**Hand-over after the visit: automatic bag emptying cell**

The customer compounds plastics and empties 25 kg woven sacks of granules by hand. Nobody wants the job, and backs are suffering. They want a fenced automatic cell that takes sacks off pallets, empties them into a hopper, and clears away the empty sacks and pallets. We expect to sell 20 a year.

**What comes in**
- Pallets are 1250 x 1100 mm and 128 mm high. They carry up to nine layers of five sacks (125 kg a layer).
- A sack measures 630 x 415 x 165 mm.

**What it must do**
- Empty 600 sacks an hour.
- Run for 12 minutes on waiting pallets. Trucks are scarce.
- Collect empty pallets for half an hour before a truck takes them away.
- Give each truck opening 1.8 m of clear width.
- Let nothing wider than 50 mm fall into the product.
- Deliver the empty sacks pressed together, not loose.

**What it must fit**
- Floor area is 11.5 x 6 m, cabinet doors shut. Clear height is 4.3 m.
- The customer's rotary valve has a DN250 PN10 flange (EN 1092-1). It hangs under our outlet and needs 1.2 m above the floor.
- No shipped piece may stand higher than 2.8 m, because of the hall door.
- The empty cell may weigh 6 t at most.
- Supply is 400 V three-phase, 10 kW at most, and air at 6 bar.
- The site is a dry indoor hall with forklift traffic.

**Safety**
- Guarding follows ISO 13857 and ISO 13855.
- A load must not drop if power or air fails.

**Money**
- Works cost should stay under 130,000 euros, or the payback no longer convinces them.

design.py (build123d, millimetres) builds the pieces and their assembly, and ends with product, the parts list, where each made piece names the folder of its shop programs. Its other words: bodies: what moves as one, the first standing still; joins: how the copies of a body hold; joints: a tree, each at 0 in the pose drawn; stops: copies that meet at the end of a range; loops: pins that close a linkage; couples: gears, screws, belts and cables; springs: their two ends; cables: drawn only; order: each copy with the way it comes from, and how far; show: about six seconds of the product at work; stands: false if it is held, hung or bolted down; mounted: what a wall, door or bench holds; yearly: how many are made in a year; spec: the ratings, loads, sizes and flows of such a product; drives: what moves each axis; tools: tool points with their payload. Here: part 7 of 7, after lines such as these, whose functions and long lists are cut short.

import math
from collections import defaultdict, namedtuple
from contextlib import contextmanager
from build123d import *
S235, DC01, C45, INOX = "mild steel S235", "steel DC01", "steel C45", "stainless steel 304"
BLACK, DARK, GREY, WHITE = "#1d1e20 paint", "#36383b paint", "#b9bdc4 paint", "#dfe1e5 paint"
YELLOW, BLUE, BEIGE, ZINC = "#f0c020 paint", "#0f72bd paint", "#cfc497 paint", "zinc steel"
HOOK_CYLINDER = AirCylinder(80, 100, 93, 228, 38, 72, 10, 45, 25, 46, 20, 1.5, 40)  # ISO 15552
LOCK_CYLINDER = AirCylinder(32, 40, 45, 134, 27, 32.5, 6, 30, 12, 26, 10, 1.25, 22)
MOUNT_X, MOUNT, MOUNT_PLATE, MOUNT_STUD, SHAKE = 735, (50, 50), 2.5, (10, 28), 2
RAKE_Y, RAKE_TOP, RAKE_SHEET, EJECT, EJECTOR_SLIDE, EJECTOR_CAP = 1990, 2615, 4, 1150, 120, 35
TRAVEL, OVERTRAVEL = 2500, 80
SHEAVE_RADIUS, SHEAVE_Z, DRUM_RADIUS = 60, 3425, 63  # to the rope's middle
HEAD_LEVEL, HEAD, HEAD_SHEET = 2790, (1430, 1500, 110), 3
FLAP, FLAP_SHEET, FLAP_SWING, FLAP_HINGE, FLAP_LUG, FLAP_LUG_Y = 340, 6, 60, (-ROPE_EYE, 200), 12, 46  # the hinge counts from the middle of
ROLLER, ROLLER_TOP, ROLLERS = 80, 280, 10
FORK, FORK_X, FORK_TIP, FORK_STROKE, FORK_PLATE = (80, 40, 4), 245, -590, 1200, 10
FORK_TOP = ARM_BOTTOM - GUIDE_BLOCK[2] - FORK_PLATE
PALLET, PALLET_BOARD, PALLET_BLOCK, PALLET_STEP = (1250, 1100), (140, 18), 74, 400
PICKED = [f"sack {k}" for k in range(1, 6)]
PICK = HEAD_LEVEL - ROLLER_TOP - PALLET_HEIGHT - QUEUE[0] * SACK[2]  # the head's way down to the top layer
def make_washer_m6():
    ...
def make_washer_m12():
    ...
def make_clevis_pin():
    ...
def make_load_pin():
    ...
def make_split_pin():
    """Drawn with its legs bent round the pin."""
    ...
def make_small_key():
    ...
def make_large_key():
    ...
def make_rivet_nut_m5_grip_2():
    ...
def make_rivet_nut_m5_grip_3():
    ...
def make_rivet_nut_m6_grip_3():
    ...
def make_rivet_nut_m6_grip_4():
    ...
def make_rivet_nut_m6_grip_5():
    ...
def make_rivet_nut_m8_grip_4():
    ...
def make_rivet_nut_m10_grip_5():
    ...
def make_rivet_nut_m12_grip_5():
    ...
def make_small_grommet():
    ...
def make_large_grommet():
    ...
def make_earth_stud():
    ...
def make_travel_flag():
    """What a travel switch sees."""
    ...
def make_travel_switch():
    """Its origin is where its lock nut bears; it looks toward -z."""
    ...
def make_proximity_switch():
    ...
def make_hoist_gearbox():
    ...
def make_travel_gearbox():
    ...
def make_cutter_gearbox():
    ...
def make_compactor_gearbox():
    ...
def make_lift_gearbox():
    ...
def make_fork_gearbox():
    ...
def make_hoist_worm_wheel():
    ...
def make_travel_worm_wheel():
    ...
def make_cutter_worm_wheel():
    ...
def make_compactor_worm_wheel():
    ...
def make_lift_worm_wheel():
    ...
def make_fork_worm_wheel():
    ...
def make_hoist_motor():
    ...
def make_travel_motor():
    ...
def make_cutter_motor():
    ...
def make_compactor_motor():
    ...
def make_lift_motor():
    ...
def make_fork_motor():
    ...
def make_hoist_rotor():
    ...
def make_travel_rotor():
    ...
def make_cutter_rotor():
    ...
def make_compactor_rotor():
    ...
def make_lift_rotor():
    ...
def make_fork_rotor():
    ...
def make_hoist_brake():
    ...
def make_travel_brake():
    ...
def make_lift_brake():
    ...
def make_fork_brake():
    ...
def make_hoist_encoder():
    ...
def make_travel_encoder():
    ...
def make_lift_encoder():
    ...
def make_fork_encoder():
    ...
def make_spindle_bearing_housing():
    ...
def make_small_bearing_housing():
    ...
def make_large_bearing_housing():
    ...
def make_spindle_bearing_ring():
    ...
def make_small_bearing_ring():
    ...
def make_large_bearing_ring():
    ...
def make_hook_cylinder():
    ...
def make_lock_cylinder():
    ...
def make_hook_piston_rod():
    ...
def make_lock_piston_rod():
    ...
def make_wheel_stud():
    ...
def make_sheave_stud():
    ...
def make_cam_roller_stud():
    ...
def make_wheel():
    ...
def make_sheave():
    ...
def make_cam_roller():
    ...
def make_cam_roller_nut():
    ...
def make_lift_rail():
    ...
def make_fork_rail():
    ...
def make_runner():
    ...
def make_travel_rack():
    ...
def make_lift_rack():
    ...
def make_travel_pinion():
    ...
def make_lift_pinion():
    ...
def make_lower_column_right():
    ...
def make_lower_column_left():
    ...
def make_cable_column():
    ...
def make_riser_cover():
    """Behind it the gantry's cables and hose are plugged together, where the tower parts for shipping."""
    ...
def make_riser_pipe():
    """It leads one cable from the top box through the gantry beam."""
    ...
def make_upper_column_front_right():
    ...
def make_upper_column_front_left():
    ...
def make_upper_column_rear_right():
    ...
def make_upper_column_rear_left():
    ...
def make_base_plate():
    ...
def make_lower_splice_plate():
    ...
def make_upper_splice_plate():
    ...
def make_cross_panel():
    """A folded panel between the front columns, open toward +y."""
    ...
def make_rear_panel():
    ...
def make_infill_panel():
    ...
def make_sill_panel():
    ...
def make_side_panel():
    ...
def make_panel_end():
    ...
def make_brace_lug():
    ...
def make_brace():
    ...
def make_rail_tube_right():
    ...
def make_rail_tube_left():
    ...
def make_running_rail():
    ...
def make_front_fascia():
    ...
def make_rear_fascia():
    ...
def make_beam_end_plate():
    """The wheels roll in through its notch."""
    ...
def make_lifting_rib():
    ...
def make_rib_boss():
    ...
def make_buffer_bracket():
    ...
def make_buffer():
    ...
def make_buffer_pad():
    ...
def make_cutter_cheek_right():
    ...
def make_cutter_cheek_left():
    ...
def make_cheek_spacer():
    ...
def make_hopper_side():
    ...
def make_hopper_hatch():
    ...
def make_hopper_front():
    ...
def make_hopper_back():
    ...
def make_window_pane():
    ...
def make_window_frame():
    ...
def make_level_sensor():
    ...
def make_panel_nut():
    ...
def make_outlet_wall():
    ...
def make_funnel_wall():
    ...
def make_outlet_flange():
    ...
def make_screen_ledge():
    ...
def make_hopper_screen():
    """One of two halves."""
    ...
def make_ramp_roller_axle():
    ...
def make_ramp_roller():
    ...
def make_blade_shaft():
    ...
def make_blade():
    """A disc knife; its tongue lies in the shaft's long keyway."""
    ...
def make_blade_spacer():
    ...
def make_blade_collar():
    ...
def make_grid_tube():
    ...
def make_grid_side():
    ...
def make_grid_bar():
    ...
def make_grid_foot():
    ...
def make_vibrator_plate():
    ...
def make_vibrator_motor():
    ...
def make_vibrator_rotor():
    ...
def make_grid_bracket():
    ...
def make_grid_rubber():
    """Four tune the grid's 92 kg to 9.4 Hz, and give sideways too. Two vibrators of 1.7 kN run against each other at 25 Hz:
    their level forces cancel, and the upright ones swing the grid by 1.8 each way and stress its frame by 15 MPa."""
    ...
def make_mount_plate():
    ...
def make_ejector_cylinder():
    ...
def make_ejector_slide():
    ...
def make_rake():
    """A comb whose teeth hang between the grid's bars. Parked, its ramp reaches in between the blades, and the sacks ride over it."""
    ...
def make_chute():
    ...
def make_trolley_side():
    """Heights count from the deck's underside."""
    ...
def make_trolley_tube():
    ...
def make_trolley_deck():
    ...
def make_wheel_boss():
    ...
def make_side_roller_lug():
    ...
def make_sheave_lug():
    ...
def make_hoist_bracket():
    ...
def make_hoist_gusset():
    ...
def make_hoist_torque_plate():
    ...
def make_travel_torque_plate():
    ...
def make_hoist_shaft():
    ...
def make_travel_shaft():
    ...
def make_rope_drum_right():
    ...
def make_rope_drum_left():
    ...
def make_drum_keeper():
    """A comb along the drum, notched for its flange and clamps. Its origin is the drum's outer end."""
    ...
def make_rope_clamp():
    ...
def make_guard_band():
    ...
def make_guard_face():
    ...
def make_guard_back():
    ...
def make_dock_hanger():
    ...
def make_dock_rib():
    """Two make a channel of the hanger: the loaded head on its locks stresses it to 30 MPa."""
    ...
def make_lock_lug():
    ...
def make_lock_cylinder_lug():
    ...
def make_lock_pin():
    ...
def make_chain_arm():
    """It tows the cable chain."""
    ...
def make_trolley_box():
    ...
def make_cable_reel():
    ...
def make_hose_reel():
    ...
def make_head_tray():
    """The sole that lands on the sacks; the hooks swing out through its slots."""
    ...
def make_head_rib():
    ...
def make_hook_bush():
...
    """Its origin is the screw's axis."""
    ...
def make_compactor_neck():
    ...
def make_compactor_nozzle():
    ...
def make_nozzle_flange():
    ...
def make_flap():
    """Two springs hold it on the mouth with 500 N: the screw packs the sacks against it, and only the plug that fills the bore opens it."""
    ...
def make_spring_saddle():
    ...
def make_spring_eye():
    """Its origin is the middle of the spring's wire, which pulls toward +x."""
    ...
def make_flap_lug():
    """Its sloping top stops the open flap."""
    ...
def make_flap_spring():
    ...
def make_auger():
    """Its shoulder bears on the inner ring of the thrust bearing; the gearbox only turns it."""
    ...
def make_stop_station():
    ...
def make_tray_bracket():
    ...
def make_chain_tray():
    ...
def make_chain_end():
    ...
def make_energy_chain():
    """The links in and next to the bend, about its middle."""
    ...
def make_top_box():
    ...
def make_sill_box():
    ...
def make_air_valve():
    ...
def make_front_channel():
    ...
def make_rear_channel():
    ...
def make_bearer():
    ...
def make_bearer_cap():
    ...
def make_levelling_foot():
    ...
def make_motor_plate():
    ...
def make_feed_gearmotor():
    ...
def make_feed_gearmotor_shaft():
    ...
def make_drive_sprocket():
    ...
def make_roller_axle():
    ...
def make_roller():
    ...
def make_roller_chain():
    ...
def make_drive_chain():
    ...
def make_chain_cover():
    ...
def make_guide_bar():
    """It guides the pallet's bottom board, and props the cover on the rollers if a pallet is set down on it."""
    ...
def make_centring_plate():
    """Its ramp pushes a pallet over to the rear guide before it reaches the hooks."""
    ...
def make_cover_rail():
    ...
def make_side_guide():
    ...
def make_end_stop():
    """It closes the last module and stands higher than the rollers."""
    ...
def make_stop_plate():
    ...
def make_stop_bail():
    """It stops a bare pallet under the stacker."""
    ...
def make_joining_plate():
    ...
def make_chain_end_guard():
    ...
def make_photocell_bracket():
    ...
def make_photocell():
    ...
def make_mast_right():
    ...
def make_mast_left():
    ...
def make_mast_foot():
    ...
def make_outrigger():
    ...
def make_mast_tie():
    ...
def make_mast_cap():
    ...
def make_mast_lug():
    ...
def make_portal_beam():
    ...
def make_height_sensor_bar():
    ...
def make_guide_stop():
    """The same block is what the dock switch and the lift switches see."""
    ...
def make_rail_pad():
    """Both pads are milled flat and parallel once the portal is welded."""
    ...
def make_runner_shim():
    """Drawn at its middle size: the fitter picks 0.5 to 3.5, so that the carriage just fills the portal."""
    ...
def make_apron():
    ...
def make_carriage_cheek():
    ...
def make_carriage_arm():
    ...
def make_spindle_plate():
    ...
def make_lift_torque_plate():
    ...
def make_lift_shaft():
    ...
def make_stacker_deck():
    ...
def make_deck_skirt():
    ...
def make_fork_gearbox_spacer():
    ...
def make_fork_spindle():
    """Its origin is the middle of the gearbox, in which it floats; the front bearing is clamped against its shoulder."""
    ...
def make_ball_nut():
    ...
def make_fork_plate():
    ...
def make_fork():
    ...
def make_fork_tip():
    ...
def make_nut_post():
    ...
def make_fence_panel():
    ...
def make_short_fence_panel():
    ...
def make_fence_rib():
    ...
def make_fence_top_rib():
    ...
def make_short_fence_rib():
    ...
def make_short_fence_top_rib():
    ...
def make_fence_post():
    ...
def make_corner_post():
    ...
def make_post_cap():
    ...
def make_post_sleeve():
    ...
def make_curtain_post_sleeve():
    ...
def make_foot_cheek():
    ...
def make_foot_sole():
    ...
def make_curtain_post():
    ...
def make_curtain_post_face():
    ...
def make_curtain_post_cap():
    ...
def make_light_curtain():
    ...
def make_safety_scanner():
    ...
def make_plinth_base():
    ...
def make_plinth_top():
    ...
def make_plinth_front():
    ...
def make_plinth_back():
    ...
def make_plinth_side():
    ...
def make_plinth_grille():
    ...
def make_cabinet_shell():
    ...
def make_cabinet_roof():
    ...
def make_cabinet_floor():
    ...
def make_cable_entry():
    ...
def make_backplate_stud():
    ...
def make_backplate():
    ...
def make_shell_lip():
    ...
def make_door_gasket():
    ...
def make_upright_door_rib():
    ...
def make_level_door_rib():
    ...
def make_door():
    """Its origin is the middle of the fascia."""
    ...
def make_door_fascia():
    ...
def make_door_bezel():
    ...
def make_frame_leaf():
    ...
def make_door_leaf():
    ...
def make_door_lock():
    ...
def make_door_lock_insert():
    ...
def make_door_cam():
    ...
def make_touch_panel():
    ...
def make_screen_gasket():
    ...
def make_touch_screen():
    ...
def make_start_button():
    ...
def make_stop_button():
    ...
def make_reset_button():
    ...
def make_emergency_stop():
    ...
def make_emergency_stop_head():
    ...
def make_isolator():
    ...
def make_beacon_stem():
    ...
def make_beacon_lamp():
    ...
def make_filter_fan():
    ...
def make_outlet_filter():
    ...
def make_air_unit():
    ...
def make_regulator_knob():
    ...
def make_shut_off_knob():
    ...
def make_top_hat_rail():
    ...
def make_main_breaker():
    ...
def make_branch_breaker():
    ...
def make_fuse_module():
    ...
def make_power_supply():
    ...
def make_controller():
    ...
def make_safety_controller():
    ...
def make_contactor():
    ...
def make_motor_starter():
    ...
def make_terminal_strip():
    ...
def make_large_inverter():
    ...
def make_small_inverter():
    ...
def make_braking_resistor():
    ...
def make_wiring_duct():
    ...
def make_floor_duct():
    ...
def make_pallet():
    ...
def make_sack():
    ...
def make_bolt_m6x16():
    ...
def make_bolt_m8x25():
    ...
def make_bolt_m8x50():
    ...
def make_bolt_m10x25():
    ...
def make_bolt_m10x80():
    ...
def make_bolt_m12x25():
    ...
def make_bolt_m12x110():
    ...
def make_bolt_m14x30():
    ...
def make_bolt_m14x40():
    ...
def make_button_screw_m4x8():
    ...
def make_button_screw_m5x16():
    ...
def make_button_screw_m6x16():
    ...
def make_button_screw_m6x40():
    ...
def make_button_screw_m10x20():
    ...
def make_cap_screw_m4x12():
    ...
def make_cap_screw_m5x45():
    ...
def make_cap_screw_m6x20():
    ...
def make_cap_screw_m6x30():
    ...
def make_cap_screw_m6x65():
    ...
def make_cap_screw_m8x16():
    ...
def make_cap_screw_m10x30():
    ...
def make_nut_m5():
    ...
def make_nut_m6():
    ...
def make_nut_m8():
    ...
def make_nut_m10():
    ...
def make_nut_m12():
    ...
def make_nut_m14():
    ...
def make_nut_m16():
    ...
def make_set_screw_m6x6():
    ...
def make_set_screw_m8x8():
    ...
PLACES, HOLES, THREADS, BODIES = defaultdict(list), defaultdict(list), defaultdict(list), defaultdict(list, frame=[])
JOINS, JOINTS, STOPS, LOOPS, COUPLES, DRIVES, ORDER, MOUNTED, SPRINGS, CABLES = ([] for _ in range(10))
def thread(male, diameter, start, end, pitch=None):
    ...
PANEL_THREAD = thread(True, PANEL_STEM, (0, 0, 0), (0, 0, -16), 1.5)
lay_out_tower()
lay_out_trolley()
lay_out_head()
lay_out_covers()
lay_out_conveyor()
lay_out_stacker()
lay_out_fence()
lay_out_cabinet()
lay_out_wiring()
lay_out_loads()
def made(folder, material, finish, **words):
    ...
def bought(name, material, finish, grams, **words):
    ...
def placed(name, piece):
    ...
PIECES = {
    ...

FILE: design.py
    "Sill box": bought("terminal box 260 x 120 x 60, IP65, with terminals and glands", "PC", "black plastic", 900),
    "Air valve": bought("bistable 5/2 solenoid valve G1/4 24 V with pressure regulator and pilot check valves", "aluminium", "anodised aluminium", 700),
    "Front channel": made("front_channel", S235, GREY),
    "Rear channel": made("rear_channel", S235, GREY),
    "Bearer": made("bearer", S235, "#74787e paint"),
    "Bearer cap": made("bearer_cap", S235, "#74787e paint"),
    "Levelling foot": bought("machine foot M16 x 75, base 125, 1500 kg", "steel", "black plastic", 520, threads=[thread(True, 16, (0, 0, 40), (0, 0, 115))]),
    "Motor plate": made("motor_plate", S235, GREY),
    "Feed gearmotor": bought("inline geared motor 30:1, 0.55 kW 400 V, 47 rpm, 105 N m", "aluminium", BLUE, 13500, threads=THREADS["Feed gearmotor"]),
    "Feed gearmotor shaft": bought("inline geared motor 30:1, 0.55 kW 400 V, 47 rpm, 105 N m", C45, "steel", 1000),
    "Drive sprocket": bought("twin sprocket 10B-1, 15 teeth, bore 25, keyway 8", C45, "steel", 1200, threads=THREADS["Drive sprocket"]),
    "Roller axle": bought("pallet conveyor roller 80 x 3, twin sprocket 10B-1, sealed bearings, axle tapped M12", "steel", "steel", 3500, threads=THREADS["Roller axle"]),
    "Roller": bought("pallet conveyor roller 80 x 3, twin sprocket 10B-1, sealed bearings, axle tapped M12", "steel", "#3b3d41 paint", 9300),
    "Roller chain": bought("roller chain 10B-1, simplex, 38 pitches", "steel", "grey steel", 570),
    "Drive chain": bought("roller chain 10B-1, simplex, 36 pitches", "steel", "grey steel", 540),
    "Chain cover": made("chain_cover", S235, WHITE),
    "Guide bar": made("guide_bar", S235, WHITE),
    "Centring plate": made("centring_plate", S235, WHITE),
    "Cover rail": made("cover_rail", S235, WHITE),
    "Side guide": made("side_guide", S235, WHITE),
    "End stop": made("end_stop", S235, WHITE),
    "Stop plate": made("stop_plate", S235, BLACK),
    "Stop bail": made("stop_bail", S235, DARK),
    "Joining plate": made("joining_plate", S235, ZINC),
    "Chain end guard": made("chain_end_guard", DC01, YELLOW),
    "Photocell bracket": made("photocell_bracket", S235, BLACK),
    "Photocell": bought("diffuse photocell 24 V PNP, 1 m", "PBT", "black plastic", 40, threads=THREADS["Photocell"]),
    "Mast right": made("mast_right", S235, GREY),
    "Mast left": made("mast_left", S235, GREY),
    "Mast foot": made("mast_foot", S235, GREY),
    "Outrigger": made("outrigger", S235, GREY),
    "Mast tie": made("mast_tie", S235, GREY),
    "Mast cap": made("mast_cap", S235, GREY),
    "Mast lug": made("mast_lug", S235, GREY),
    "Portal beam": made("portal_beam", S235, "#55575a paint"),
    "Height sensor bar": made("height_sensor_bar", S235, DARK),
    "Guide stop": made("guide_stop", S235, GREY),
    "Rail pad": made("rail_pad", S235, GREY),
    "Runner shim": made("runner_shim", INOX, "stainless steel"),
    "Apron": made("apron", S235, GREY),
    "Carriage cheek": made("carriage_cheek", S235, GREY),
    "Carriage arm": made("carriage_arm", S235, GREY),
    "Spindle plate": made("spindle_plate", S235, GREY),
    "Lift torque plate": made("lift_torque_plate", S235, GREY),
    "Lift shaft": made("lift_shaft", C45, "bright steel"),
    "Stacker deck": made("stacker_deck", S235, DARK),
    "Deck skirt": made("deck_skirt", S235, GREY),
    "Fork gearbox spacer": made("fork_gearbox_spacer", S235, ZINC),
    "Fork spindle": bought("rolled ball screw 32, lead 32, 2000 long, journals 25, with flanged nut", "steel", "bright steel", 11500, threads=THREADS["Fork spindle"]),
    "Ball nut": bought("rolled ball screw 32, lead 32, 2000 long, journals 25, with flanged nut", "steel", "steel", 1000),
    "Fork plate": made("fork_plate", S235, DARK),
    "Fork": made("fork", S235, DARK),
    "Fork tip": made("fork_tip", S235, DARK),
    "Nut post": made("nut_post", S235, DARK),
    "Fence panel": made("fence_panel", DC01, DARK),
    "Short fence panel": made("short_fence_panel", DC01, DARK),
    "Fence rib": made("fence_rib", S235, DARK),
    "Fence top rib": made("fence_top_rib", S235, DARK),
    "Short fence rib": made("short_fence_rib", S235, DARK),
    "Short fence top rib": made("short_fence_top_rib", S235, DARK),
    "Fence post": made("fence_post", S235, YELLOW),
    "Corner post": made("corner_post", S235, YELLOW),
    "Post cap": made("post_cap", S235, YELLOW),
    "Post sleeve": bought("spacer sleeve 16 x 10.5 x 50", "steel", ZINC, 45),
    "Curtain post sleeve": bought("spacer sleeve 16 x 10.5 x 60", "steel", ZINC, 54),
    "Foot cheek": made("foot_cheek", S235, BLACK),
    "Foot sole": made("foot_sole", S235, BLACK),
    "Curtain post": made("curtain_post", S235, YELLOW),
    "Curtain post face": made("curtain_post_face", S235, YELLOW),
    "Curtain post cap": made("curtain_post_cap", S235, YELLOW),
    "Light curtain": bought("safety light curtain bar, type 4, 24 V, 1420 long (sender or receiver)", "aluminium", "black plastic", 1900, threads=THREADS["Light curtain"]),
    "Safety scanner": bought("safety laser scanner, type 3, 24 V 6 W, 270 degrees, field 5 m, on a floor plate", "aluminium", "#f0c020 plastic", 900),
    "Plinth base": made("plinth_base", S235, DARK),
    "Plinth top": made("plinth_top", S235, DARK),
    "Plinth front": made("plinth_front", S235, DARK),
    "Plinth back": made("plinth_back", S235, DARK),
    "Plinth side": made("plinth_side", S235, DARK),
    "Plinth grille": made("plinth_grille", DC01, DARK),
    "Cabinet shell": made("cabinet_shell", DC01, BEIGE),
    "Cabinet roof": made("cabinet_roof", DC01, BEIGE),
    "Cabinet floor": made("cabinet_floor", DC01, BEIGE),
    "Cable entry": bought("split cable entry frame 200 x 110, IP54, with foam seal and strain relief", "PA6", "black plastic", 180),
    "Backplate stud": made("backplate_stud", S235, BEIGE),
    "Backplate": made("backplate", DC01, ZINC),
    "Shell lip": made("shell_lip", DC01, BEIGE),
    "Door gasket": bought("self-adhesive EPDM foam strip 10 x 7", "foam", "black rubber", 45),
    "Upright door rib": made("upright_door_rib", S235, BEIGE),
    "Level door rib": made("level_door_rib", S235, BEIGE),
    "Door": made("door", DC01, BEIGE),
    "Door fascia": made("door_fascia", DC01, "#3f424a paint"),
    "Door bezel": made("door_bezel", "aluminium 5052-H32", "aluminium"),
    "Frame leaf": bought("screw-on cabinet hinge 80 x 46, 180 degrees", "zinc", "black plastic", 45),
    "Door leaf": bought("screw-on cabinet hinge 80 x 46, 180 degrees", "zinc", "black plastic", 45),
    "Door lock": bought("quarter-turn latch M22 with friction ring", "zinc", "chrome", 45, threads=[PANEL_THREAD]),
    "Door lock insert": bought("quarter-turn latch M22 with friction ring", "zinc", "chrome", 25, threads=THREADS["Door lock insert"]),
    "Door cam": bought("latch cam 44 x 20 x 4 with lead-in ramps, square 8", "steel", ZINC, 25),
    "Touch panel": bought("touch panel 24 V 12 W with Ethernet", "PC-ABS", "black plastic", 1100, threads=THREADS["Touch panel"]),
    "Screen gasket": bought("touch panel 24 V 12 W with Ethernet", "rubber NR", "black rubber", 8),
    "Touch screen": bought("touch panel 24 V 12 W with Ethernet", "glass", "#1787e0 plastic", 130),
    "Start button": bought("push button 22 mm, white, 24 V, 1 NO", "PA6", "white plastic", 45, threads=[PANEL_THREAD]),
    "Stop button": bought("push button 22 mm, red, 24 V, 1 NC", "PA6", "#d8434a plastic", 45, threads=[PANEL_THREAD]),
    "Reset button": bought("push button 22 mm, blue, 24 V, 1 NO", "PA6", "#3f8fdc plastic", 45, threads=[PANEL_THREAD]),
    "Emergency stop": bought("emergency stop button 22 mm with collar, 24 V, 2 NC", "PA6", "#f0c020 plastic", 70, threads=[PANEL_THREAD]),
    "Emergency stop head": bought("emergency stop button 22 mm with collar, 24 V, 2 NC", "PA6", "#d0161c plastic", 20),
    "Isolator": bought("main isolator switch 400 V 32 A, 4 poles, lockable, centre fixing", "PA6", "#d0161c plastic", 220, threads=[PANEL_THREAD]),
    "Beacon stem": bought("signal beacon 24 V, green, on a 240 stem", "aluminium", "aluminium", 260, threads=[PANEL_THREAD]),
    "Beacon lamp": bought("signal beacon 24 V, green, on a 240 stem", "PC", "#12dc78 plastic", 140),
    "Filter fan": bought("filter fan 150, 24 V 6 W, 55 m3/h", "ABS", "#2a2b2d plastic", 480),
    "Outlet filter": bought("outlet filter 150", "ABS", "#2a2b2d plastic", 150),
    "Air unit": bought("air service unit G1/2: shut-off and 24 V dump valve, filter, regulator, pressure switch", "aluminium", "aluminium", 1500),
    "Regulator knob": bought("air service unit G1/2: shut-off and 24 V dump valve, filter, regulator, pressure switch", "PA6", "black plastic", 40),
    "Shut off knob": bought("air service unit G1/2: shut-off and 24 V dump valve, filter, regulator, pressure switch", "PA6", "#2aa0dc plastic", 30),
    "Top hat rail": bought("top-hat rail 35 x 7.5 x 540", "steel", ZINC, 170),
    "Main breaker": bought("circuit breaker 400 V C32, 4 poles, with rail clip", "PA6", "white plastic", 480),
    "Branch breaker": bought("circuit breaker 400 V C10, 3 poles, with rail clip", "PA6", "white plastic", 360),
    "Fuse module": bought("electronic fuse 24 V, 8 channels of 1 to 4 A, with rail clip", "PA6", "grey plastic", 200),
    "Power supply": bought("power supply 400 V to 24 V 10 A, with rail clip", "aluminium", "aluminium", 900),
    "Controller": bought("PLC 24 V, 48 inputs, 4 analogue inputs, 24 outputs, 4 encoder counters, fieldbus, with rail clip", "PC-ABS", "#4b5560 plastic", 950),
    "Safety controller": bought("safety controller 24 V, two channels, category 4, with rail clip", "PA6", "#f0c020 plastic", 420),
    "Contactor": bought("safety contactor 400 V 32 A, coil 24 V, with rail clip", "PA6", "grey plastic", 560),
    "Motor starter": bought("motor starter 400 V to 4 A with short-circuit and overload protection, coil 24 V, with rail clip", "PA6", "grey plastic", 620),
    "Terminal strip": bought("two-tier terminal strip, 144 ways with earth terminals, each with rail clip", "PA6", "grey plastic", 750),
    "Large inverter": bought("inverter 400 V 2.2 kW 5.6 A with safe torque off and brake output", "PC-ABS", "#33363b plastic", 1900),
    "Small inverter": bought("inverter 400 V 1.1 kW 3.1 A with safe torque off and brake output", "PC-ABS", "#33363b plastic", 1200),
    "Braking resistor": bought("braking resistor 150 ohm 400 W, aluminium case", "aluminium", "anodised aluminium", 700),
    "Wiring duct": bought("slotted wiring duct 40 x 60 x 540", "PVC", "grey plastic", 220),
    "Floor duct": bought("steel cable trunking 150 x 60 x 1200 with lid", "steel", ZINC, 3900),
    "Pallet": bought("wooden block pallet 1250 x 1100", "pine", "#b07f55 wood", 25000, prop=True),
    "Sack": bought("woven sack of granules, 25 kg", "fabric", "#eceef3 plastic", 25000, prop=True),
    "Bolt M6x16": {"bought": "ISO4017 M6x16"},
    "Bolt M8x25": {"bought": "ISO4017 M8x25"},
    "Bolt M8x50": {"bought": "ISO4017 M8x50"},
    "Bolt M10x25": {"bought": "ISO4017 M10x25"},
    "Bolt M10x80": {"bought": "ISO4017 M10x80"},
    "Bolt M12x25": {"bought": "ISO4017 M12x25"},
    "Bolt M12x110": {"bought": "ISO4017 M12x110"},
    "Bolt M14x30": {"bought": "ISO4017 M14x30"},
    "Bolt M14x40": {"bought": "ISO4017 M14x40"},
    "Button screw M4x8": {"bought": "ISO7380 M4x8"},
    "Button screw M5x16": {"bought": "ISO7380 M5x16"},
    "Button screw M6x16": {"bought": "ISO7380 M6x16"},
    "Button screw M6x40": {"bought": "ISO7380 M6x40"},
    "Button screw M10x20": {"bought": "ISO7380 M10x20"},
    "Cap screw M4x12": {"bought": "ISO4762 M4x12"},
    "Cap screw M5x45": {"bought": "ISO4762 M5x45"},
    "Cap screw M6x20": {"bought": "ISO4762 M6x20"},
    "Cap screw M6x30": {"bought": "ISO4762 M6x30"},
    "Cap screw M6x65": {"bought": "ISO4762 M6x65"},
    "Cap screw M8x16": {"bought": "ISO4762 M8x16"},
    "Cap screw M10x30": {"bought": "ISO4762 M10x30"},
    "Nut M5": {"bought": "ISO4032 M5"},
    "Nut M6": {"bought": "ISO4032 M6"},
    "Nut M8": {"bought": "ISO4032 M8"},
    "Nut M10": {"bought": "ISO4032 M10"},
    "Nut M12": {"bought": "ISO4032 M12"},
    "Nut M14": {"bought": "ISO4032 M14"},
    "Nut M16": {"bought": "ISO4032 M16"},
    "Set screw M6x6": {"bought": "ISO4026 M6x6"},
    "Set screw M8x8": {"bought": "ISO4026 M8x8"},
}

if __name__ == "__main__":
    assembly = Compound(children=[
        *placed("Small key", make_small_key()),  # Small key
        *placed("Large key", make_large_key()),  # Large key
        *placed("Washer M6", make_washer_m6()),  # Washer M6
        *placed("Washer M12", make_washer_m12()),  # Washer M12
        *placed("Clevis pin", make_clevis_pin()),  # Clevis pin
        *placed("Load pin", make_load_pin()),  # Load pin
        *placed("Split pin", make_split_pin()),  # Split pin
        *placed("Rivet nut M5 grip 2", make_rivet_nut_m5_grip_2()),  # Rivet nut M5 grip 2
        *placed("Rivet nut M5 grip 3", make_rivet_nut_m5_grip_3()),  # Rivet nut M5 grip 3
        *placed("Rivet nut M6 grip 3", make_rivet_nut_m6_grip_3()),  # Rivet nut M6 grip 3
        *placed("Rivet nut M6 grip 4", make_rivet_nut_m6_grip_4()),  # Rivet nut M6 grip 4
        *placed("Rivet nut M6 grip 5", make_rivet_nut_m6_grip_5()),  # Rivet nut M6 grip 5
        *placed("Rivet nut M8 grip 4", make_rivet_nut_m8_grip_4()),  # Rivet nut M8 grip 4
        *placed("Rivet nut M10 grip 5", make_rivet_nut_m10_grip_5()),  # Rivet nut M10 grip 5
        *placed("Rivet nut M12 grip 5", make_rivet_nut_m12_grip_5()),  # Rivet nut M12 grip 5
        *placed("Small grommet", make_small_grommet()),  # Small grommet
        *placed("Large grommet", make_large_grommet()),  # Large grommet
        *placed("Earth stud", make_earth_stud()),  # Earth stud
        *placed("Travel flag", make_travel_flag()),  # Travel flag
        *placed("Travel switch", make_travel_switch()),  # Travel switch
        *placed("Proximity switch", make_proximity_switch()),  # Proximity switch
        *placed("Hoist gearbox", make_hoist_gearbox()),  # Hoist gearbox
        *placed("Travel gearbox", make_travel_gearbox()),  # Travel gearbox
        *placed("Cutter gearbox", make_cutter_gearbox()),  # Cutter gearbox
        *placed("Compactor gearbox", make_compactor_gearbox()),  # Compactor gearbox
        *placed("Lift gearbox", make_lift_gearbox()),  # Lift gearbox
        *placed("Fork gearbox", make_fork_gearbox()),  # Fork gearbox
        *placed("Hoist worm wheel", make_hoist_worm_wheel()),  # Hoist worm wheel
        *placed("Travel worm wheel", make_travel_worm_wheel()),  # Travel worm wheel
        *placed("Cutter worm wheel", make_cutter_worm_wheel()),  # Cutter worm wheel
        *placed("Compactor worm wheel", make_compactor_worm_wheel()),  # Compactor worm wheel
        *placed("Lift worm wheel", make_lift_worm_wheel()),  # Lift worm wheel
        *placed("Fork worm wheel", make_fork_worm_wheel()),  # Fork worm wheel
        *placed("Hoist motor", make_hoist_motor()),  # Hoist motor
        *placed("Travel motor", make_travel_motor()),  # Travel motor
        *placed("Cutter motor", make_cutter_motor()),  # Cutter motor
        *placed("Compactor motor", make_compactor_motor()),  # Compactor motor
        *placed("Lift motor", make_lift_motor()),  # Lift motor
        *placed("Fork motor", make_fork_motor()),  # Fork motor
        *placed("Hoist rotor", make_hoist_rotor()),  # Hoist rotor
        *placed("Travel rotor", make_travel_rotor()),  # Travel rotor
        *placed("Cutter rotor", make_cutter_rotor()),  # Cutter rotor
        *placed("Compactor rotor", make_compactor_rotor()),  # Compactor rotor
        *placed("Lift rotor", make_lift_rotor()),  # Lift rotor
        *placed("Fork rotor", make_fork_rotor()),  # Fork rotor
        *placed("Hoist brake", make_hoist_brake()),  # Hoist brake
        *placed("Travel brake", make_travel_brake()),  # Travel brake
        *placed("Lift brake", make_lift_brake()),  # Lift brake
        *placed("Fork brake", make_fork_brake()),  # Fork brake
        *placed("Hoist encoder", make_hoist_encoder()),  # Hoist encoder
        *placed("Travel encoder", make_travel_encoder()),  # Travel encoder
        *placed("Lift encoder", make_lift_encoder()),  # Lift encoder
        *placed("Fork encoder", make_fork_encoder()),  # Fork encoder
        *placed("Spindle bearing housing", make_spindle_bearing_housing()),  # Spindle bearing housing
        *placed("Small bearing housing", make_small_bearing_housing()),  # Small bearing housing
        *placed("Large bearing housing", make_large_bearing_housing()),  # Large bearing housing
        *placed("Spindle bearing ring", make_spindle_bearing_ring()),  # Spindle bearing ring
        *placed("Small bearing ring", make_small_bearing_ring()),  # Small bearing ring
        *placed("Large bearing ring", make_large_bearing_ring()),  # Large bearing ring
        *placed("Hook cylinder", make_hook_cylinder()),  # Hook cylinder
        *placed("Lock cylinder", make_lock_cylinder()),  # Lock cylinder
        *placed("Hook piston rod", make_hook_piston_rod()),  # Hook piston rod
        *placed("Lock piston rod", make_lock_piston_rod()),  # Lock piston rod
        *placed("Wheel stud", make_wheel_stud()),  # Wheel stud
        *placed("Sheave stud", make_sheave_stud()),  # Sheave stud
        *placed("Cam roller stud", make_cam_roller_stud()),  # Cam roller stud
        *placed("Wheel", make_wheel()),  # Wheel
        *placed("Sheave", make_sheave()),  # Sheave
        *placed("Cam roller", make_cam_roller()),  # Cam roller
        *placed("Cam roller nut", make_cam_roller_nut()),  # Cam roller nut
        *placed("Lift rail", make_lift_rail()),  # Lift rail
        *placed("Fork rail", make_fork_rail()),  # Fork rail
        *placed("Runner", make_runner()),  # Runner
        *placed("Travel rack", make_travel_rack()),  # Travel rack
        *placed("Lift rack", make_lift_rack()),  # Lift rack
        *placed("Travel pinion", make_travel_pinion()),  # Travel pinion
        *placed("Lift pinion", make_lift_pinion()),  # Lift pinion
        *placed("Lower column right", make_lower_column_right()),  # Lower column right
        *placed("Lower column left", make_lower_column_left()),  # Lower column left
        *placed("Cable column", make_cable_column()),  # Cable column
        *placed("Riser cover", make_riser_cover()),  # Riser cover
        *placed("Riser pipe", make_riser_pipe()),  # Riser pipe
        *placed("Upper column front right", make_upper_column_front_right()),  # Upper column front right
        *placed("Upper column front left", make_upper_column_front_left()),  # Upper column front left
        *placed("Upper column rear right", make_upper_column_rear_right()),  # Upper column rear right
        *placed("Upper column rear left", make_upper_column_rear_left()),  # Upper column rear left
        *placed("Base plate", make_base_plate()),  # Base plate
        *placed("Lower splice plate", make_lower_splice_plate()),  # Lower splice plate
        *placed("Upper splice plate", make_upper_splice_plate()),  # Upper splice plate
        *placed("Cross panel", make_cross_panel()),  # Cross panel
        *placed("Rear panel", make_rear_panel()),  # Rear panel
        *placed("Infill panel", make_infill_panel()),  # Infill panel
        *placed("Sill panel", make_sill_panel()),  # Sill panel
        *placed("Side panel", make_side_panel()),  # Side panel
        *placed("Panel end", make_panel_end()),  # Panel end
        *placed("Brace lug", make_brace_lug()),  # Brace lug
        *placed("Brace", make_brace()),  # Brace
        *placed("Rail tube right", make_rail_tube_right()),  # Rail tube right
        *placed("Rail tube left", make_rail_tube_left()),  # Rail tube left
        *placed("Running rail", make_running_rail()),  # Running rail
        *placed("Front fascia", make_front_fascia()),  # Front fascia
        *placed("Rear fascia", make_rear_fascia()),  # Rear fascia
        *placed("Beam end plate", make_beam_end_plate()),  # Beam end plate
        *placed("Lifting rib", make_lifting_rib()),  # Lifting rib
        *placed("Rib boss", make_rib_boss()),  # Rib boss
        *placed("Buffer bracket", make_buffer_bracket()),  # Buffer bracket
        *placed("Buffer", make_buffer()),  # Buffer
        *placed("Buffer pad", make_buffer_pad()),  # Buffer pad
        *placed("Cutter cheek right", make_cutter_cheek_right()),  # Cutter cheek right
        *placed("Cutter cheek left", make_cutter_cheek_left()),  # Cutter cheek left
        *placed("Cheek spacer", make_cheek_spacer()),  # Cheek spacer
        *placed("Hopper side", make_hopper_side()),  # Hopper side
        *placed("Hopper hatch", make_hopper_hatch()),  # Hopper hatch
        *placed("Hopper front", make_hopper_front()),  # Hopper front
        *placed("Hopper back", make_hopper_back()),  # Hopper back
        *placed("Window pane", make_window_pane()),  # Window pane
        *placed("Window frame", make_window_frame()),  # Window frame
        *placed("Level sensor", make_level_sensor()),  # Level sensor
        *placed("Panel nut", make_panel_nut()),  # Panel nut
        *placed("Outlet wall", make_outlet_wall()),  # Outlet wall
        *placed("Funnel wall", make_funnel_wall()),  # Funnel wall
        *placed("Outlet flange", make_outlet_flange()),  # Outlet flange
        *placed("Screen ledge", make_screen_ledge()),  # Screen ledge
        *placed("Hopper screen", make_hopper_screen()),  # Hopper screen
        *placed("Ramp roller axle", make_ramp_roller_axle()),  # Ramp roller axle
        *placed("Ramp roller", make_ramp_roller()),  # Ramp roller
        *placed("Blade shaft", make_blade_shaft()),  # Blade shaft
        *placed("Blade", make_blade()),  # Blade
        *placed("Blade spacer", make_blade_spacer()),  # Blade spacer
        *placed("Blade collar", make_blade_collar()),  # Blade collar
        *placed("Grid tube", make_grid_tube()),  # Grid tube
        *placed("Grid side", make_grid_side()),  # Grid side
        *placed("Grid bar", make_grid_bar()),  # Grid bar
        *placed("Grid foot", make_grid_foot()),  # Grid foot
        *placed("Vibrator plate", make_vibrator_plate()),  # Vibrator plate
        *placed("Vibrator motor", make_vibrator_motor()),  # Vibrator motor
        *placed("Vibrator rotor", make_vibrator_rotor()),  # Vibrator rotor
        *placed("Grid bracket", make_grid_bracket()),  # Grid bracket
        *placed("Grid rubber", make_grid_rubber()),  # Grid rubber
        *placed("Mount plate", make_mount_plate()),  # Mount plate
        *placed("Ejector cylinder", make_ejector_cylinder()),  # Ejector cylinder
        *placed("Ejector slide", make_ejector_slide()),  # Ejector slide
        *placed("Rake", make_rake()),  # Rake
        *placed("Chute", make_chute()),  # Chute
        *placed("Trolley side", make_trolley_side()),  # Trolley side
        *placed("Trolley tube", make_trolley_tube()),  # Trolley tube
        *placed("Trolley deck", make_trolley_deck()),  # Trolley deck
        *placed("Wheel boss", make_wheel_boss()),  # Wheel boss
        *placed("Side roller lug", make_side_roller_lug()),  # Side roller lug
        *placed("Sheave lug", make_sheave_lug()),  # Sheave lug
        *placed("Hoist bracket", make_hoist_bracket()),  # Hoist bracket
        *placed("Hoist gusset", make_hoist_gusset()),  # Hoist gusset
        *placed("Hoist torque plate", make_hoist_torque_plate()),  # Hoist torque plate
        *placed("Travel torque plate", make_travel_torque_plate()),  # Travel torque plate
        *placed("Hoist shaft", make_hoist_shaft()),  # Hoist shaft
        *placed("Travel shaft", make_travel_shaft()),  # Travel shaft
        *placed("Rope drum right", make_rope_drum_right()),  # Rope drum right
        *placed("Rope drum left", make_rope_drum_left()),  # Rope drum left
        *placed("Drum keeper", make_drum_keeper()),  # Drum keeper
        *placed("Rope clamp", make_rope_clamp()),  # Rope clamp
        *placed("Guard band", make_guard_band()),  # Guard band
        *placed("Guard face", make_guard_face()),  # Guard face
        *placed("Guard back", make_guard_back()),  # Guard back
        *placed("Dock hanger", make_dock_hanger()),  # Dock hanger
        *placed("Dock rib", make_dock_rib()),  # Dock rib
        *placed("Lock lug", make_lock_lug()),  # Lock lug
        *placed("Lock cylinder lug", make_lock_cylinder_lug()),  # Lock cylinder lug
        *placed("Lock pin", make_lock_pin()),  # Lock pin
        *placed("Chain arm", make_chain_arm()),  # Chain arm
        *placed("Trolley box", make_trolley_box()),  # Trolley box
        *placed("Cable reel", make_cable_reel()),  # Cable reel

        *placed("Hose reel", make_hose_reel()),  # Hose reel
        *placed("Head tray", make_head_tray()),  # Head tray
        *placed("Head rib", make_head_rib()),  # Head rib
        *placed("Hook bush", make_hook_bush()),  # Hook bush
        *placed("Hook shaft", make_hook_shaft()),  # Hook shaft
        *placed("Hook", make_hook()),  # Hook
        *placed("Hook pin", make_hook_pin()),  # Hook pin
        *placed("Hook crank", make_hook_crank()),  # Hook crank
        *placed("Hook collar", make_hook_collar()),  # Hook collar
        *placed("Yoke bar", make_yoke_bar()),  # Yoke bar
        *placed("Yoke tab", make_yoke_tab()),  # Yoke tab
        *placed("Yoke guide", make_yoke_guide()),  # Yoke guide
        *placed("End washer", make_end_washer()),  # End washer
        *placed("Hook cylinder bracket", make_hook_cylinder_bracket()),  # Hook cylinder bracket
        *placed("Rod nut", make_rod_nut()),  # Rod nut
        *placed("Rope adjuster", make_rope_adjuster()),  # Rope adjuster
        *placed("Head spine", make_head_spine()),  # Head spine
        *placed("Dock cone", make_dock_cone()),  # Dock cone
        *placed("Lock tongue", make_lock_tongue()),  # Lock tongue
        *placed("Rope lug", make_rope_lug()),  # Rope lug
        *placed("Head bridge", make_head_bridge()),  # Head bridge
        *placed("Head box", make_head_box()),  # Head box
        *placed("Layer sensor", make_layer_sensor()),  # Layer sensor
        *placed("Approach flag", make_approach_flag()),  # Approach flag
        *placed("Front beam", make_front_beam()),  # Front beam
        *placed("Rear beam", make_rear_beam()),  # Rear beam
        *placed("Eye bolt", make_eye_bolt()),  # Eye bolt
        *placed("Hood front", make_hood_front()),  # Hood front
        *placed("Hood side right", make_hood_side_right()),  # Hood side right
        *placed("Hood side left", make_hood_side_left()),  # Hood side left
        *placed("Hood bracket", make_hood_bracket()),  # Hood bracket
        *placed("Hood photocell", make_hood_photocell()),  # Hood photocell
        *placed("Upper cover right", make_upper_cover_right()),  # Upper cover right
        *placed("Upper cover left", make_upper_cover_left()),  # Upper cover left
        *placed("Lower cover right", make_lower_cover_right()),  # Lower cover right
        *placed("Lower cover left", make_lower_cover_left()),  # Lower cover left
        *placed("Cover end", make_cover_end()),  # Cover end
        *placed("Cover trim", make_cover_trim()),  # Cover trim
        *placed("Trim end", make_trim_end()),  # Trim end
        *placed("Cover strip", make_cover_strip()),  # Cover strip
        *placed("Corner plate", make_corner_plate()),  # Corner plate
        *placed("Recess end", make_recess_end()),  # Recess end
        *placed("Cutter hatch", make_cutter_hatch()),  # Cutter hatch
        *placed("Gearbox post", make_gearbox_post()),  # Gearbox post
        *placed("Gearbox plate", make_gearbox_plate()),  # Gearbox plate
        *placed("Gearbox guard", make_gearbox_guard()),  # Gearbox guard
        *placed("Rear wall", make_rear_wall()),  # Rear wall
        *placed("Trough", make_trough()),  # Trough
        *placed("Trough end right", make_trough_end_right()),  # Trough end right
        *placed("Trough end left", make_trough_end_left()),  # Trough end left
        *placed("Thrust plate", make_thrust_plate()),  # Thrust plate
        *placed("Compactor spacer", make_compactor_spacer()),  # Compactor spacer
        *placed("Barrel cap", make_barrel_cap()),  # Barrel cap
        *placed("Barrel roof", make_barrel_roof()),  # Barrel roof
        *placed("Wear bar", make_wear_bar()),  # Wear bar
        *placed("Compactor neck", make_compactor_neck()),  # Compactor neck
        *placed("Compactor nozzle", make_compactor_nozzle()),  # Compactor nozzle
        *placed("Nozzle flange", make_nozzle_flange()),  # Nozzle flange
        *placed("Flap", make_flap()),  # Flap
        *placed("Spring saddle", make_spring_saddle()),  # Spring saddle
        *placed("Spring eye", make_spring_eye()),  # Spring eye
        *placed("Flap lug", make_flap_lug()),  # Flap lug
        *placed("Flap spring", make_flap_spring()),  # Flap spring
        *placed("Auger", make_auger()),  # Auger
        *placed("Stop station", make_stop_station()),  # Stop station
        *placed("Tray bracket", make_tray_bracket()),  # Tray bracket
        *placed("Chain tray", make_chain_tray()),  # Chain tray
        *placed("Chain end", make_chain_end()),  # Chain end
        *placed("Energy chain", make_energy_chain()),  # Energy chain
        *placed("Top box", make_top_box()),  # Top box
        *placed("Sill box", make_sill_box()),  # Sill box
        *placed("Air valve", make_air_valve()),  # Air valve
        *placed("Front channel", make_front_channel()),  # Front channel
        *placed("Rear channel", make_rear_channel()),  # Rear channel
        *placed("Bearer", make_bearer()),  # Bearer
        *placed("Bearer cap", make_bearer_cap()),  # Bearer cap
        *placed("Levelling foot", make_levelling_foot()),  # Levelling foot
        *placed("Motor plate", make_motor_plate()),  # Motor plate
        *placed("Feed gearmotor", make_feed_gearmotor()),  # Feed gearmotor
        *placed("Feed gearmotor shaft", make_feed_gearmotor_shaft()),  # Feed gearmotor shaft
        *placed("Drive sprocket", make_drive_sprocket()),  # Drive sprocket
        *placed("Roller axle", make_roller_axle()),  # Roller axle
        *placed("Roller", make_roller()),  # Roller
        *placed("Roller chain", make_roller_chain()),  # Roller chain
        *placed("Drive chain", make_drive_chain()),  # Drive chain
        *placed("Chain cover", make_chain_cover()),  # Chain cover
        *placed("Guide bar", make_guide_bar()),  # Guide bar
        *placed("Centring plate", make_centring_plate()),  # Centring plate
        *placed("Cover rail", make_cover_rail()),  # Cover rail
        *placed("Side guide", make_side_guide()),  # Side guide
        *placed("End stop", make_end_stop()),  # End stop
        *placed("Stop plate", make_stop_plate()),  # Stop plate
        *placed("Stop bail", make_stop_bail()),  # Stop bail
        *placed("Joining plate", make_joining_plate()),  # Joining plate
        *placed("Chain end guard", make_chain_end_guard()),  # Chain end guard
        *placed("Photocell bracket", make_photocell_bracket()),  # Photocell bracket
        *placed("Photocell", make_photocell()),  # Photocell
        *placed("Mast right", make_mast_right()),  # Mast right
        *placed("Mast left", make_mast_left()),  # Mast left
        *placed("Mast foot", make_mast_foot()),  # Mast foot
        *placed("Outrigger", make_outrigger()),  # Outrigger
        *placed("Mast tie", make_mast_tie()),  # Mast tie
        *placed("Mast cap", make_mast_cap()),  # Mast cap
        *placed("Mast lug", make_mast_lug()),  # Mast lug
        *placed("Portal beam", make_portal_beam()),  # Portal beam
        *placed("Height sensor bar", make_height_sensor_bar()),  # Height sensor bar
        *placed("Guide stop", make_guide_stop()),  # Guide stop
        *placed("Rail pad", make_rail_pad()),  # Rail pad
        *placed("Runner shim", make_runner_shim()),  # Runner shim
        *placed("Apron", make_apron()),  # Apron
        *placed("Carriage cheek", make_carriage_cheek()),  # Carriage cheek
        *placed("Carriage arm", make_carriage_arm()),  # Carriage arm
        *placed("Spindle plate", make_spindle_plate()),  # Spindle plate
        *placed("Lift torque plate", make_lift_torque_plate()),  # Lift torque plate
        *placed("Lift shaft", make_lift_shaft()),  # Lift shaft
        *placed("Stacker deck", make_stacker_deck()),  # Stacker deck
        *placed("Deck skirt", make_deck_skirt()),  # Deck skirt
        *placed("Fork gearbox spacer", make_fork_gearbox_spacer()),  # Fork gearbox spacer
        *placed("Fork spindle", make_fork_spindle()),  # Fork spindle
        *placed("Ball nut", make_ball_nut()),  # Ball nut
        *placed("Fork plate", make_fork_plate()),  # Fork plate
        *placed("Fork", make_fork()),  # Fork
        *placed("Fork tip", make_fork_tip()),  # Fork tip
        *placed("Nut post", make_nut_post()),  # Nut post
        *placed("Fence panel", make_fence_panel()),  # Fence panel
        *placed("Short fence panel", make_short_fence_panel()),  # Short fence panel
        *placed("Fence rib", make_fence_rib()),  # Fence rib
        *placed("Fence top rib", make_fence_top_rib()),  # Fence top rib
        *placed("Short fence rib", make_short_fence_rib()),  # Short fence rib
        *placed("Short fence top rib", make_short_fence_top_rib()),  # Short fence top rib
        *placed("Fence post", make_fence_post()),  # Fence post
        *placed("Corner post", make_corner_post()),  # Corner post
        *placed("Post cap", make_post_cap()),  # Post cap
        *placed("Post sleeve", make_post_sleeve()),  # Post sleeve
        *placed("Curtain post sleeve", make_curtain_post_sleeve()),  # Curtain post sleeve
        *placed("Foot cheek", make_foot_cheek()),  # Foot cheek
        *placed("Foot sole", make_foot_sole()),  # Foot sole
        *placed("Curtain post", make_curtain_post()),  # Curtain post
        *placed("Curtain post face", make_curtain_post_face()),  # Curtain post face
        *placed("Curtain post cap", make_curtain_post_cap()),  # Curtain post cap
        *placed("Light curtain", make_light_curtain()),  # Light curtain
        *placed("Safety scanner", make_safety_scanner()),  # Safety scanner
        *placed("Plinth base", make_plinth_base()),  # Plinth base
        *placed("Plinth top", make_plinth_top()),  # Plinth top
        *placed("Plinth front", make_plinth_front()),  # Plinth front
        *placed("Plinth back", make_plinth_back()),  # Plinth back
        *placed("Plinth side", make_plinth_side()),  # Plinth side
        *placed("Plinth grille", make_plinth_grille()),  # Plinth grille
        *placed("Cabinet shell", make_cabinet_shell()),  # Cabinet shell
        *placed("Cabinet roof", make_cabinet_roof()),  # Cabinet roof
        *placed("Cabinet floor", make_cabinet_floor()),  # Cabinet floor
        *placed("Cable entry", make_cable_entry()),  # Cable entry
        *placed("Backplate stud", make_backplate_stud()),  # Backplate stud
        *placed("Backplate", make_backplate()),  # Backplate
        *placed("Shell lip", make_shell_lip()),  # Shell lip
        *placed("Door gasket", make_door_gasket()),  # Door gasket
        *placed("Upright door rib", make_upright_door_rib()),  # Upright door rib
        *placed("Level door rib", make_level_door_rib()),  # Level door rib
        *placed("Door", make_door()),  # Door
        *placed("Door fascia", make_door_fascia()),  # Door fascia
        *placed("Door bezel", make_door_bezel()),  # Door bezel
        *placed("Frame leaf", make_frame_leaf()),  # Frame leaf
        *placed("Door leaf", make_door_leaf()),  # Door leaf
        *placed("Door lock", make_door_lock()),  # Door lock
        *placed("Door lock insert", make_door_lock_insert()),  # Door lock insert
        *placed("Door cam", make_door_cam()),  # Door cam
        *placed("Touch panel", make_touch_panel()),  # Touch panel
        *placed("Screen gasket", make_screen_gasket()),  # Screen gasket
        *placed("Touch screen", make_touch_screen()),  # Touch screen
        *placed("Start button", make_start_button()),  # Start button
        *placed("Stop button", make_stop_button()),  # Stop button
        *placed("Reset button", make_reset_button()),  # Reset button
        *placed("Emergency stop", make_emergency_stop()),  # Emergency stop
        *placed("Emergency stop head", make_emergency_stop_head()),  # Emergency stop head
        *placed("Isolator", make_isolator()),  # Isolator
        *placed("Beacon stem", make_beacon_stem()),  # Beacon stem
        *placed("Beacon lamp", make_beacon_lamp()),  # Beacon lamp
        *placed("Filter fan", make_filter_fan()),  # Filter fan
        *placed("Outlet filter", make_outlet_filter()),  # Outlet filter
        *placed("Air unit", make_air_unit()),  # Air unit
        *placed("Regulator knob", make_regulator_knob()),  # Regulator knob
        *placed("Shut off knob", make_shut_off_knob()),  # Shut off knob
        *placed("Top hat rail", make_top_hat_rail()),  # Top hat rail
        *placed("Main breaker", make_main_breaker()),  # Main breaker
        *placed("Branch breaker", make_branch_breaker()),  # Branch breaker
        *placed("Fuse module", make_fuse_module()),  # Fuse module
        *placed("Power supply", make_power_supply()),  # Power supply
        *placed("Controller", make_controller()),  # Controller
        *placed("Safety controller", make_safety_controller()),  # Safety controller
        *placed("Contactor", make_contactor()),  # Contactor
        *placed("Motor starter", make_motor_starter()),  # Motor starter
        *placed("Terminal strip", make_terminal_strip()),  # Terminal strip
        *placed("Large inverter", make_large_inverter()),  # Large inverter
        *placed("Small inverter", make_small_inverter()),  # Small inverter
        *placed("Braking resistor", make_braking_resistor()),  # Braking resistor
        *placed("Wiring duct", make_wiring_duct()),  # Wiring duct
        *placed("Floor duct", make_floor_duct()),  # Floor duct
        *placed("Pallet", make_pallet()),  # Pallet
        *placed("Sack", make_sack()),  # Sack
        *placed("Bolt M6x16", make_bolt_m6x16()),  # Bolt M6x16
        *placed("Bolt M8x25", make_bolt_m8x25()),  # Bolt M8x25
        *placed("Bolt M8x50", make_bolt_m8x50()),  # Bolt M8x50
        *placed("Bolt M10x25", make_bolt_m10x25()),  # Bolt M10x25
        *placed("Bolt M10x80", make_bolt_m10x80()),  # Bolt M10x80
        *placed("Bolt M12x25", make_bolt_m12x25()),  # Bolt M12x25
        *placed("Bolt M12x110", make_bolt_m12x110()),  # Bolt M12x110
        *placed("Bolt M14x30", make_bolt_m14x30()),  # Bolt M14x30
        *placed("Bolt M14x40", make_bolt_m14x40()),  # Bolt M14x40
        *placed("Button screw M4x8", make_button_screw_m4x8()),  # Button screw M4x8
        *placed("Button screw M5x16", make_button_screw_m5x16()),  # Button screw M5x16
        *placed("Button screw M6x16", make_button_screw_m6x16()),  # Button screw M6x16
        *placed("Button screw M6x40", make_button_screw_m6x40()),  # Button screw M6x40
        *placed("Button screw M10x20", make_button_screw_m10x20()),  # Button screw M10x20
        *placed("Cap screw M4x12", make_cap_screw_m4x12()),  # Cap screw M4x12
        *placed("Cap screw M5x45", make_cap_screw_m5x45()),  # Cap screw M5x45
        *placed("Cap screw M6x20", make_cap_screw_m6x20()),  # Cap screw M6x20
        *placed("Cap screw M6x30", make_cap_screw_m6x30()),  # Cap screw M6x30
        *placed("Cap screw M6x65", make_cap_screw_m6x65()),  # Cap screw M6x65
        *placed("Cap screw M8x16", make_cap_screw_m8x16()),  # Cap screw M8x16
        *placed("Cap screw M10x30", make_cap_screw_m10x30()),  # Cap screw M10x30
        *placed("Nut M5", make_nut_m5()),  # Nut M5
        *placed("Nut M6", make_nut_m6()),  # Nut M6
        *placed("Nut M8", make_nut_m8()),  # Nut M8
        *placed("Nut M10", make_nut_m10()),  # Nut M10
        *placed("Nut M12", make_nut_m12()),  # Nut M12
        *placed("Nut M14", make_nut_m14()),  # Nut M14
        *placed("Nut M16", make_nut_m16()),  # Nut M16
        *placed("Set screw M6x6", make_set_screw_m6x6()),  # Set screw M6x6
        *placed("Set screw M8x8", make_set_screw_m8x8()),  # Set screw M8x8
    ])

SET_DOWN = ROLLER_TOP + PALLET_BOARD[1] + PALLET_BLOCK - FORK_TOP  # the stacker's way until the stack stands on the rollers
ADVANCE = {**{f"pallet {k}": PALLET_STEP for k in (2, 3, 4)}, **{f"feed {k}": math.degrees(2 * PALLET_STEP / ROLLER) for k in (1, 2, 3)}}
HOOKS_OPEN, HOOKS_CLOSED = ({"hooks front": stroke, "hooks rear": stroke} for stroke in (HOOK_CYLINDER.stroke, 0))
LOCKED = dict.fromkeys(("lock right", "lock left"), LOCK_CYLINDER.stroke)

product = {
    "name": "Automatic bag emptying cell",
    "yearly": 20,
    "pieces": PIECES,
    "bodies": BODIES,
    # Set screws, roller studs and all screws and nuts on head, shafts, drums, shaker and ejector go in with medium thread locker.
    "joins": JOINS,
    "joints": JOINTS,
    "stops": STOPS,
    "loops": LOOPS,
    "couples": COUPLES,
    "springs": SPRINGS,
    "drives": DRIVES,
    # 400 V, 3 phases + N + PE, 32 A: mains > isolator > breaker C32 > two safety contactors in series > a breaker C10 for each inverter, and self-protected starters.
    # 24 V DC, 10 A: breaker C10 > power supply > electronic fuses > PLC, safety controller, touch panel, beacon, fan, valves, sensors.
    # Air, 6 bar, 60 l/min at two layers a minute: air unit with dump valve > hoses to the lock, hook and ejector valves.
    # The PLC runs the inverters by fieldbus and the starters by their coils; all field signals pass the terminal strip.
    # Hoist 2.2 kW 4.8 A, with brake and encoder: large inverter and braking resistor; hybrid cable up the column and through the energy chain.
    # Travel 1.1 kW 2.6 A, with brake and encoder: small inverter 1; hybrid cable by the same way.
    # Both travel switches, dock switch, lock valve and the locks' four reed switches: PLC; signal cable through the chain to the trolley box.
    # Hook valve, the hooks' four reed switches, layer sensor and two load pins: PLC; on from there by the cable reel to the head box.
    # Stacker lift 0.75 kW 1.9 A with brake and encoder, forks 0.37 kW 1.1 A with the same: small inverters 2 and 3; hybrid cables over the floor.
    # Cutter 1.5 kW 3.4 A, compactor 1.1 kW 2.6 A, two vibrators 0.2 kW 0.6 A: starters 1 to 4; conduit to the sill box, then 4G1.5.
    # Level sensor, ejector valve and its reed switches: PLC, through the sill box. Five feed motors 0.55 kW 1.5 A: starters 5 to 9; 4G1.5.
    # Emergency stops, light curtains and laser scanners report to the safety controller; when one trips,
    # it drops both contactors, the inverters' torque and the dump valve, and the brakes close. The hooks stay shut on their check valves.
    "cables": CABLES,
    "order": ORDER,  # rivet nuts are listed with their piece, but are set after welding and coating
    "tools": [{"on": "Head tray-1", "at": [0, 0, HEAD_LEVEL], "payload_kg": 125}],
    "show": [
        {"move": {**HOOKS_OPEN, "ejector": EJECT, "stacker lift": SET_DOWN}, "seconds": 0.8},
        {"move": {"hoist shaft": PICK / math.radians(DRUM_RADIUS), "ejector": 0, "compactor": 360, "flap": FLAP_SWING / 2, "forks": FORK_STROKE, "pallet stack": FORK_STROKE}, "seconds": 1.5},
        {"move": {**HOOKS_CLOSED, "flap": 0}, "seconds": 0.4},
        {"move": {"hoist shaft": 0, **dict.fromkeys(PICKED, PICK), "forks": 0, "pallet stack": 0}, "seconds": 1.5},
        {"move": LOCKED, "seconds": 0.2},
        {"move": {"travel": TRAVEL, "blades": 1440, "stacker lift": 200, **ADVANCE}, "seconds": 2},
        {"move": {"shaker": SHAKE, "vibrator right": 180, "vibrator left": 180}, "seconds": 0.2},
        {"move": {"shaker": -SHAKE, "vibrator right": 360, "vibrator left": 360, **HOOKS_OPEN}, "seconds": 0.3},
    ],
    "stands": False,
    "mounted": MOUNTED,
    "spec": {"grams": 4550000, "volts": 400, "watts": 10000},  # the mass is an estimate: 2600 kg of machine, with conveyor, stacker and fence
}
